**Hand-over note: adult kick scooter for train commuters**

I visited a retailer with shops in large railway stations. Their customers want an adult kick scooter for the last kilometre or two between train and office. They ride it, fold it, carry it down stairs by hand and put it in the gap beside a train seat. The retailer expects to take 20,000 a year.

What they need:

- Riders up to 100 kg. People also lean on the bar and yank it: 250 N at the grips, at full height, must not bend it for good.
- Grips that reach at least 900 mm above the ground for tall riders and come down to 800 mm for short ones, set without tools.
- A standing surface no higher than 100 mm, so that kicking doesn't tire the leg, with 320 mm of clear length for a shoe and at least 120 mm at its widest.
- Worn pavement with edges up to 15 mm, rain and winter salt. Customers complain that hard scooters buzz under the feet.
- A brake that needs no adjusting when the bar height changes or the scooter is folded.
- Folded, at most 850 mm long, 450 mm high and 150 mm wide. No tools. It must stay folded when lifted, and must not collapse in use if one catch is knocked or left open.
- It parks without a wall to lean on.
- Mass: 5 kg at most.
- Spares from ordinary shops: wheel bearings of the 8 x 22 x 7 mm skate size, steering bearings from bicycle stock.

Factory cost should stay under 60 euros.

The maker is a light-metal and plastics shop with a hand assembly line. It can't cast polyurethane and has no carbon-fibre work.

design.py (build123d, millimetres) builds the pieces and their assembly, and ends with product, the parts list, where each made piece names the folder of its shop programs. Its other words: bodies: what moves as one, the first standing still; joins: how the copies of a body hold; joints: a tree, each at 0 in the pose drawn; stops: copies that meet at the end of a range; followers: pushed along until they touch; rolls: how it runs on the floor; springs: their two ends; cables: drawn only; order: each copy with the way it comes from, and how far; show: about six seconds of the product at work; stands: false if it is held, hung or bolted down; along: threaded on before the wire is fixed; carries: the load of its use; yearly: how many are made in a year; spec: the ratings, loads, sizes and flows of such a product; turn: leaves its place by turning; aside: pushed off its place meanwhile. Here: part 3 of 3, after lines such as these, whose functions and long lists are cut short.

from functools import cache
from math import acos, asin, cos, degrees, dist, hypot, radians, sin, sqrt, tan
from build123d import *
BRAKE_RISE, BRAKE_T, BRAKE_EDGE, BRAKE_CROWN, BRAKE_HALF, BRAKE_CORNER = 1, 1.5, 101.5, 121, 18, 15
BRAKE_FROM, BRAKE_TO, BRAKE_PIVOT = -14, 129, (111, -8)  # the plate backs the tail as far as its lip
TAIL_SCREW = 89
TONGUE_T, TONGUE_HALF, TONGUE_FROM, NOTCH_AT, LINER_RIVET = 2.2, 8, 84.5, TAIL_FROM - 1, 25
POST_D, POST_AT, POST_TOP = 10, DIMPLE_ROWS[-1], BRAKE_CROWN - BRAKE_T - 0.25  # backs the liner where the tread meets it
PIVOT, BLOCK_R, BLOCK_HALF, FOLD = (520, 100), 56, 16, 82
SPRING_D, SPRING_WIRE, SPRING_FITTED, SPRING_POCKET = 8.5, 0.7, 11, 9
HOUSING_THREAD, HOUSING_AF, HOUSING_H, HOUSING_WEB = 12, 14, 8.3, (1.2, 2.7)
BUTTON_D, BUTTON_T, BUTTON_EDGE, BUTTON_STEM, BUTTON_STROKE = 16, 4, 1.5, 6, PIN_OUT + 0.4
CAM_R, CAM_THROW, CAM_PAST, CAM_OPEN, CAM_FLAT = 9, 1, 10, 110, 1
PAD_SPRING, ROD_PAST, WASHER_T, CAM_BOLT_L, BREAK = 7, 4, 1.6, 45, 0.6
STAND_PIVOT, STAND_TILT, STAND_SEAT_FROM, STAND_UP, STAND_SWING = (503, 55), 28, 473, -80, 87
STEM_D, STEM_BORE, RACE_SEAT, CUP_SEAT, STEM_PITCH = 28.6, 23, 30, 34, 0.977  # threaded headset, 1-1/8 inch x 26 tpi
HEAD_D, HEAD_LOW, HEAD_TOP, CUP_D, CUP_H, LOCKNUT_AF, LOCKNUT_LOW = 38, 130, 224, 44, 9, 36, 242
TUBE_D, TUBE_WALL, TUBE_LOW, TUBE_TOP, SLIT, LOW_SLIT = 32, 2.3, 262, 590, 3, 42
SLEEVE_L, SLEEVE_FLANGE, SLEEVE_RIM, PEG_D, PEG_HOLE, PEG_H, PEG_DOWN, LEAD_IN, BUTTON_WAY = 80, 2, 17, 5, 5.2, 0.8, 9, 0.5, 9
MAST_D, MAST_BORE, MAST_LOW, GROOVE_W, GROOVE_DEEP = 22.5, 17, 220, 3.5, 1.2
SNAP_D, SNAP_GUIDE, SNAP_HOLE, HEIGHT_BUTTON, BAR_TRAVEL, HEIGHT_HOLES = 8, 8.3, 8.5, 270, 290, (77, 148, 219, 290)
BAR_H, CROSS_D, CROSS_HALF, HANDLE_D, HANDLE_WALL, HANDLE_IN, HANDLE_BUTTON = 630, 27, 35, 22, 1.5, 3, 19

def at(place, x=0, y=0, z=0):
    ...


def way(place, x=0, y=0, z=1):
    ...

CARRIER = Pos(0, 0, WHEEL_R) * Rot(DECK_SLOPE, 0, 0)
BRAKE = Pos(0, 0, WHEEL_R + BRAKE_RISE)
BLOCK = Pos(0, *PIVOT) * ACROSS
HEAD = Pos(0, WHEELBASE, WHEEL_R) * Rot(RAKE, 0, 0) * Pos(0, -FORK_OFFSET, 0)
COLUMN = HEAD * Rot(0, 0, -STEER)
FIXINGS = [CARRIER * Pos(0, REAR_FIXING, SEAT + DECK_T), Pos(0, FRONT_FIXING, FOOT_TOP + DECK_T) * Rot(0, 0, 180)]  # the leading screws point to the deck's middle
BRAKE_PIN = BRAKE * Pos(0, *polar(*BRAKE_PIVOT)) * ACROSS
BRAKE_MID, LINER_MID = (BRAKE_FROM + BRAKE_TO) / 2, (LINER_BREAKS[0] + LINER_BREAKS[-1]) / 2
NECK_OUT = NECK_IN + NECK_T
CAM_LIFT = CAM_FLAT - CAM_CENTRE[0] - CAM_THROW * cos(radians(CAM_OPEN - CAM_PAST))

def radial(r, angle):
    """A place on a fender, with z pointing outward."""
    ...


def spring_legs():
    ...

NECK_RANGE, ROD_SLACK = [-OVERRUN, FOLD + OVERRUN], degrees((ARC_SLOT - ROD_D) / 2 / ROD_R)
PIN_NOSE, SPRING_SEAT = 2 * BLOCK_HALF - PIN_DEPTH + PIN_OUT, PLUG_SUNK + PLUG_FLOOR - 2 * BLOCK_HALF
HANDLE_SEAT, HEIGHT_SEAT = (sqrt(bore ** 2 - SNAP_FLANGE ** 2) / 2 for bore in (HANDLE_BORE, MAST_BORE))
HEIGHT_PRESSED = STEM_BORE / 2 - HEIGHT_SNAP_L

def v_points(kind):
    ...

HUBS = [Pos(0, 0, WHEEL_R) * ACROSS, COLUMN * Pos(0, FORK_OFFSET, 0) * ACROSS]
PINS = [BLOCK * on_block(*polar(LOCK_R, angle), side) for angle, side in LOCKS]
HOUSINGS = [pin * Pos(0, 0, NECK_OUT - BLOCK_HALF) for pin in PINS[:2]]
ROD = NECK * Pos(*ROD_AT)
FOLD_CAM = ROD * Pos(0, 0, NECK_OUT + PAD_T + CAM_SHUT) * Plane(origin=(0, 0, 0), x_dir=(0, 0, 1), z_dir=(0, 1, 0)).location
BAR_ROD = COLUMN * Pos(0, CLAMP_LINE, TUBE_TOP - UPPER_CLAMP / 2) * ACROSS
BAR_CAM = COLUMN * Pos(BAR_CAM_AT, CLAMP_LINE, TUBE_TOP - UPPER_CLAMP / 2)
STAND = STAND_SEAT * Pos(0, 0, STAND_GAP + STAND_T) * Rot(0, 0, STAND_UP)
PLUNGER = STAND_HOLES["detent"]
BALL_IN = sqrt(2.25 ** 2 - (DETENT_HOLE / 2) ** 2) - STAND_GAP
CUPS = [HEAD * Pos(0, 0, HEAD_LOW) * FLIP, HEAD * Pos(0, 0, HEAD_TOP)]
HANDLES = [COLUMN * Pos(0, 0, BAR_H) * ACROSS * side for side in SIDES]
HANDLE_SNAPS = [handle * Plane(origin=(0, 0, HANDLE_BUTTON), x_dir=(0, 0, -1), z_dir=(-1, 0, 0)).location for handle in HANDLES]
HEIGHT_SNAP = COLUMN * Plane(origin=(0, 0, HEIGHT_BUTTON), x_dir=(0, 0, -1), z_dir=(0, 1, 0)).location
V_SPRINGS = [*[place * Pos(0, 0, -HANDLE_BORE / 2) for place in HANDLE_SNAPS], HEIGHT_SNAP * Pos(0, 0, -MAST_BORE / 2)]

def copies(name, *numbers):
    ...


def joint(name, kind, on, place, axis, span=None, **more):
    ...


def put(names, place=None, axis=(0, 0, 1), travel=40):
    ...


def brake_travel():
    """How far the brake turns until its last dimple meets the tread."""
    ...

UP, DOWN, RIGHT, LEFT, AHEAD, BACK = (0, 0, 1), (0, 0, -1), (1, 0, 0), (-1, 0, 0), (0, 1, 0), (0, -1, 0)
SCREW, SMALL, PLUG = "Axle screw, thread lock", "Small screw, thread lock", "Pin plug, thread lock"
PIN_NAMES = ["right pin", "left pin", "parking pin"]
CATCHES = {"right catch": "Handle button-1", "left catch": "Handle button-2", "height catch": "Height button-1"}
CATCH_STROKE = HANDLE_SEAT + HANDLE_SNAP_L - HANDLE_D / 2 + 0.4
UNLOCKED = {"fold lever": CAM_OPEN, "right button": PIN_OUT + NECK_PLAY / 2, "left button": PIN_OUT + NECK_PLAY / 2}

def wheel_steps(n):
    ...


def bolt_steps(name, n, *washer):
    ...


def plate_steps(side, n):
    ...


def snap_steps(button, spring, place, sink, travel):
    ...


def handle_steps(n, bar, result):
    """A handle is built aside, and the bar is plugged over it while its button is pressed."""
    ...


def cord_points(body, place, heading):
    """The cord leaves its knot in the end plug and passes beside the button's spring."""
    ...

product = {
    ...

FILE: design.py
    "joins": [
        ["Lower facing-1", "Deck-1", "glue"], ["Upper facing-1", "Deck-1", "glue"],  # epoxy, in the cambered press
        ["Grip tape-1", "Upper facing-1", "glue"],
        *[[f"Tread-{n}", f"Wheel core-{n}", "overmould"] for n in (1, 2)],
        *[[f"Bearing outer ring-{n}", f"Wheel core-{(n + 1) // 2}", "press"] for n in (1, 2, 3, 4)],
        ["Stop pin-1", "Folding block-1", "press"],
        ["Lower cup-1", "Head tube-1", "press"], ["Upper cup-1", "Head tube-1", "press"], ["Crown race-1", "Fork stem-1", "press"],
        ["Headset outer ring-1", "Lower cup-1", "press"], ["Headset outer ring-2", "Upper cup-1", "press"],
        ["Fork stem-1", "Fork yoke-1", "weld"],  # MAG fillets all round: 4 mm under the crown, 3 mm on top
        ["Inner tube-1", "Cross sleeve-1", "weld"],  # TIG; the weldment is then solution treated and aged to T6 again, before it is reamed
        ["Lower clamp-1", "Outer tube-1", "clamp"], ["Outer tube-1", "Fork stem-1", "clamp"],
        ["Upper clamp-1", "Outer tube-1", "clamp"],  # only while its lever is shut
        ["Guide sleeve-1", "Outer tube-1", "snap"],
        *[[f"{piece}-{n}", f"Handle tube-{n}", "press"] for piece in ("Grip", "End plug") for n in (1, 2)],  # the grips are glued as well
    ],

    "joints": [
        joint("rear wheel", "hinge", "frame", HUBS[0], DOWN),
        joint("brake", "hinge", "frame", BRAKE_PIN, UP, [0, brake_travel()]),
        joint("stand", "hinge", "frame", STAND, UP, [0, STAND_SWING], holds_by=["Ball plunger ball-1", "Stand leg-1"]),
        joint("detent", "slide", "frame", PLUNGER, DOWN, [0.75 - BALL_IN, 2.25 - BALL_IN]),
        *[joint(name, "slide", "frame", place, DOWN, [0, BUTTON_STROKE]) for name, place in zip(PIN_NAMES, PINS)],
        joint("neck", "hinge", "frame", BLOCK, UP, NECK_RANGE, after=UNLOCKED, holds_by=["Lock pin-1", "Button housing-1"], lifted=True),  # the left pin and the cam hold it too
        joint("fold lever", "hinge", "neck", FOLD_CAM, DOWN, [0, CAM_OPEN], holds_by=["Fold lever-1", "Pressure plate-1"]),
        joint("pad", "slide", "neck", ROD * Pos(0, 0, NECK_OUT), UP, [0, CAM_LIFT]),
        *[joint(name, "slide", "neck", place, DOWN, [0, BUTTON_STROKE]) for name, place in zip(("right button", "left button"), HOUSINGS)],
        joint("steering", "hinge", "neck", HEAD * Pos(0, 0, HEAD_LOW), UP, holds_by="hand"),
        joint("front wheel", "hinge", "steering", HUBS[1], DOWN),
        joint("bar lever", "hinge", "steering", BAR_CAM, DOWN, [0, CAM_OPEN], holds_by=["Bar lever-1", "Cam washer-1"]),
        joint("bar", "slide", "steering", COLUMN * Pos(0, 0, TUBE_TOP), UP, [0, BAR_TRAVEL], after={"bar lever": CAM_OPEN}, holds_by=["Guide sleeve-1", "Inner tube-1"]),  # the upper clamp squeezes both
        *[joint(f"{side} handle", "slide", "bar", place, UP, [0, CROSS_HALF + 5], comes_out=True, after={f"{side} catch": CATCH_STROKE}) for side, place in zip(("right", "left"), HANDLES)],
        *[joint(f"{side} catch", "slide", f"{side} handle", place, DOWN, [0, CATCH_STROKE]) for side, place in zip(("right", "left"), HANDLE_SNAPS)],
        joint("height catch", "slide", "bar", HEIGHT_SNAP, UP, [0, HEIGHT_SEAT - HEIGHT_PRESSED]),
    ],
    "stops": [
        {"joint": "brake", "at": 0, "between": ["Brake plate-1", "Rear carrier-1"]},
        {"joint": "brake", "at": brake_travel(), "between": ["Brake liner-1", "Tread-1"]},
        *[{"joint": "neck", "at": a, "between": ["Cam rod-1", "Folding block-1"]} for a in NECK_RANGE],
        *[{"joint": "stand", "at": a, "between": ["Stand leg-1", "Stop pin-1"]} for a in (0, STAND_SWING)],
        {"joint": "bar", "at": 0, "between": ["Handle clip-1", "Guide sleeve-1"]},
        {"joint": "bar", "at": BAR_TRAVEL, "between": ["Height button-1", "Guide sleeve-1"]},
    ],
    "followers": [
        {"joint": "right pin", "between": ["Lock pin-1", f"{SMALL}-1", "Right neck plate-1", "Button housing-1"], "toward": -1},
        {"joint": "left pin", "between": ["Lock pin-2", f"{SMALL}-2", "Left neck plate-1", "Button housing-2"], "toward": -1},
        {"joint": "parking pin", "between": ["Lock pin-3", "Right neck plate-1", f"{SMALL}-1", "Button housing-1"], "toward": -1},
        {"joint": "height catch", "between": ["Height button-1", "Fork stem-1", "Outer tube-1", "Inner tube-1"], "toward": 1},  # a finger presses it out of a height hole
        {"joint": "pad", "between": ["Pressure plate-1", "Fold lever-1"], "toward": 1},
        {"joint": "detent", "between": ["Ball plunger ball-1", "Stand leg-1"], "toward": -1},
    ],
    "springs": [
        {"copy": "Brake spring-1", "from": ["frame", at(BRAKE_PIN, *spring_legs()[1][-1])], "to": ["brake", at(BRAKE_PIN, *spring_legs()[0][-1])]},
        *[{"copy": f"Pin spring-{n}", "from": ["frame", at(place, z=SPRING_SEAT)], "to": [name, at(place, z=SPRING_SEAT + SPRING_FITTED)]} for n, (name, place) in enumerate(zip(PIN_NAMES, PINS), 1)],
        *[{"copy": f"Lock spring-{n}", "from": ["neck", at(place, z=HOUSING_WEB[1])], "to": [name, at(place, z=HOUSING_WEB[1] + SPRING_FITTED)]} for n, name, place in zip((1, 2), ("right button", "left button"), HOUSINGS)],
        {"copy": "Pad spring-1", "from": ["neck", at(ROD, z=NECK_OUT)], "to": ["pad", at(ROD, z=NECK_OUT + PAD_SPRING)]},
        *[{"copy": copy, "from": [tube, at(place, *v_points(kind)[-1])], "to": [catch, at(place, *v_points(kind)[0])]}
          for copy, kind, tube, catch, place in zip([*copies("Button spring", 1, 2), "Height spring-1"], ("handle", "handle", "height"), ("right handle", "left handle", "bar"), CATCHES, V_SPRINGS)],
    ],
    "rolls": {"along": AHEAD, "wheels": [["rear wheel", "Tread-1"], ["front wheel", "Tread-2"]]},
    "stands": False,  # ridden, it is held upright; parked, it leans on its kickstand
    "carries": [{"on": ["Deck-1"], "newtons": 1000}],  # a rider of 100 kg; the core and both facings carry it as one
    "order": [
        put("Folding block-1"),
        *[put(f"{piece}-{n}", place, DOWN) for n, place in enumerate(PINS, 1) for piece in ("Lock pin", "Pin spring", PLUG)],
        put("Stop pin-1", PLUNGER), put(["Ball plunger body, thread lock-1", "Ball plunger ball-1"], PLUNGER), put("Stand leg-1", PLUNGER), put("Stand screw, thread lock-1", PLUNGER),
        {"group": "deck", "steps": [put("Lower facing-1"), *[put(layer, FIXINGS[1]) for layer in ("Deck-1", "Upper facing-1", "Grip tape-1")]]},
        put("@deck", FIXINGS[1], UP, 100), put("Fixing plate-2", FIXINGS[1]), put(copies("Foot screw, thread lock", 1, 2, 3), FIXINGS[1]),
        put("Rear carrier-1", CARRIER, DOWN, 80), put("Fixing plate-1", CARRIER), put(copies("Deck screw", 1, 2, 3), CARRIER), put(copies("Lock nut", 1, 2, 3), CARRIER, DOWN),
        {"group": "brake", "steps": [put("Brake plate-1"), {**put("Fender tail-1", BRAKE * radial(0, 150)), "turn": {"at": at(BRAKE), "axis": RIGHT, "angle": BRAKE_TO - TONGUE_FROM + 2}},
                                     put("Liner post-1", BRAKE * radial(0, POST_AT), DOWN), put(f"{SMALL}-4", BRAKE * radial(0, POST_AT)), put("Brake liner-1", BRAKE * radial(0, LINER_MID), DOWN), put("Liner rivet-1", BRAKE * radial(0, LINER_RIVET)),
                                     put("Tail screw-1", BRAKE), put("Lock nut-4", BRAKE, DOWN), put("Brake spring-1", BRAKE, BACK)]},
        put("@brake", CARRIER, UP, 80), *bolt_steps("Pivot bolt-2", 3),
        wheel_steps(1), put("@wheel 1", CARRIER, (0, -0.8, -0.6), 160), put(copies("Side spacer", 1, 2), CARRIER, BACK, 120), *bolt_steps("Rear axle-1", 1),
        *plate_steps("Right", 1), *plate_steps("Left", 2), *bolt_steps("Pivot bolt-1", 4, "Wave washer-1"),
        {"group": "cam", "steps": [put("Fold lever-1"), put("Barrel nut-1", FOLD_CAM), put("Cam rod-1", ROD, DOWN), put("Pressure plate-1", ROD, DOWN, 80), put("Pad spring-1", ROD, DOWN, 80)]},
        put("@cam", ROD, UP, 70), put("Knurled nut-1", ROD, DOWN), put("E-clip-1", ROD, LEFT, 6),
        {"group": "head", "steps": [put("Head tube-1"), put("Lower cup-1", HEAD, DOWN), put("Upper cup-1", HEAD),
                                    *[put([f"Headset outer ring-{n}", f"Headset inner ring-{n}"], place) for n, place in enumerate(CUPS, 1)]]},
        put("@head", HEAD, AHEAD, 60), *bolt_steps("Neck bolt-1", 5), *bolt_steps("Neck bolt-2", 6),
        {"group": "fork", "steps": [put("Fork yoke-1"), put("Fork stem-1", HEAD), put("Crown race-1", HEAD, UP, 210), put("Front fender-1", HEAD, DOWN, 140), put(f"{SMALL}-3", HEAD, DOWN)]},
        put("@fork", HEAD, DOWN, 200), put("Adjusting race-1", HEAD, UP, 100), put("Headset locknut-1", HEAD, UP, 90),
        wheel_steps(2), put("@wheel 2", HEAD, DOWN, 140), put(copies("Side spacer", 3, 4), COLUMN, AHEAD, 120), *bolt_steps("Short axle-1", 2),
        {"group": "bar cam", "steps": [put("Bar lever-1"), put("Barrel nut-2", BAR_CAM), put("Cam bolt-1", BAR_ROD, DOWN), put("Cam washer-1", BAR_ROD, DOWN, 50)]},
        {"group": "column", "steps": [put("Outer tube-1"), put("Upper clamp-1", HEAD), put("Guide sleeve-1", HEAD, UP, SLEEVE_L + 5), put("@bar cam", BAR_ROD), put("Knurled nut-2", BAR_ROD, DOWN),
                                      put("Lower clamp-1", HEAD, DOWN)]},
        {"group": "T", "steps": [put("Inner tube-1"), put("Cross sleeve-1", HEAD), put("Handle clip-1", HEAD, DOWN, 400), put("Clip screw-1", COLUMN, BACK), *snap_steps("Height button-1", "Height spring-1", HEIGHT_SNAP, 5, 60),
                                 {**put("@column", HEAD, DOWN, 380), "aside": {"Height button-1": [v * (STEM_BORE - MAST_D + 0.4) / 2 for v in way(HEIGHT_SNAP, *DOWN)]}}]},
        handle_steps(1, "T", "half bar"), handle_steps(2, "half bar", "whole bar"), put("@whole bar", HEAD, UP, 90), put(copies("Clamp screw, thread lock", 1, 2), COLUMN, LEFT),
    ],
    "cables": [{"d": 3, "finish": "black rubber", "through": [*cord_points("right handle", HANDLES[0], -1), *cord_points("left handle", HANDLES[1], 1)[::-1]]}],  # the elastic cord, knotted in both end plugs; it stretches as a handle is pulled out
    "show": [
        {"move": {"bar lever": CAM_OPEN}, "seconds": 0.3}, {"move": {"bar": BAR_TRAVEL}, "seconds": 0.7}, {"move": {"bar lever": 0}, "seconds": 0.3},
        {"move": {"roll": 300, "steering": 20}, "seconds": 0.7}, {"move": {"roll": 600, "steering": 0}, "seconds": 0.7},
        {"move": {"roll": 680, "brake": brake_travel()}, "seconds": 0.5}, {"move": {"brake": 0, "bar lever": CAM_OPEN}, "seconds": 0.3}, {"move": {"bar": 0}, "seconds": 0.6},
        {"move": {"bar lever": 0, **UNLOCKED}, "seconds": 0.5}, {"move": {"neck": FOLD}, "seconds": 1.2}, {"move": dict.fromkeys(UNLOCKED, 0), "seconds": 0.3},
    ],
    "spec": {"size": [920, 376, 743], "grams": 5000, "use": "bicycle, outdoor",
             "loads": [{"on": "Cross sleeve-1", "newtons": 250, "way": BACK}, {"on": "Brake plate-1", "newtons": 500, "way": DOWN, "at": at(BRAKE * radial(BRAKE_CROWN, TAIL_SCREW + 8))}]},
}
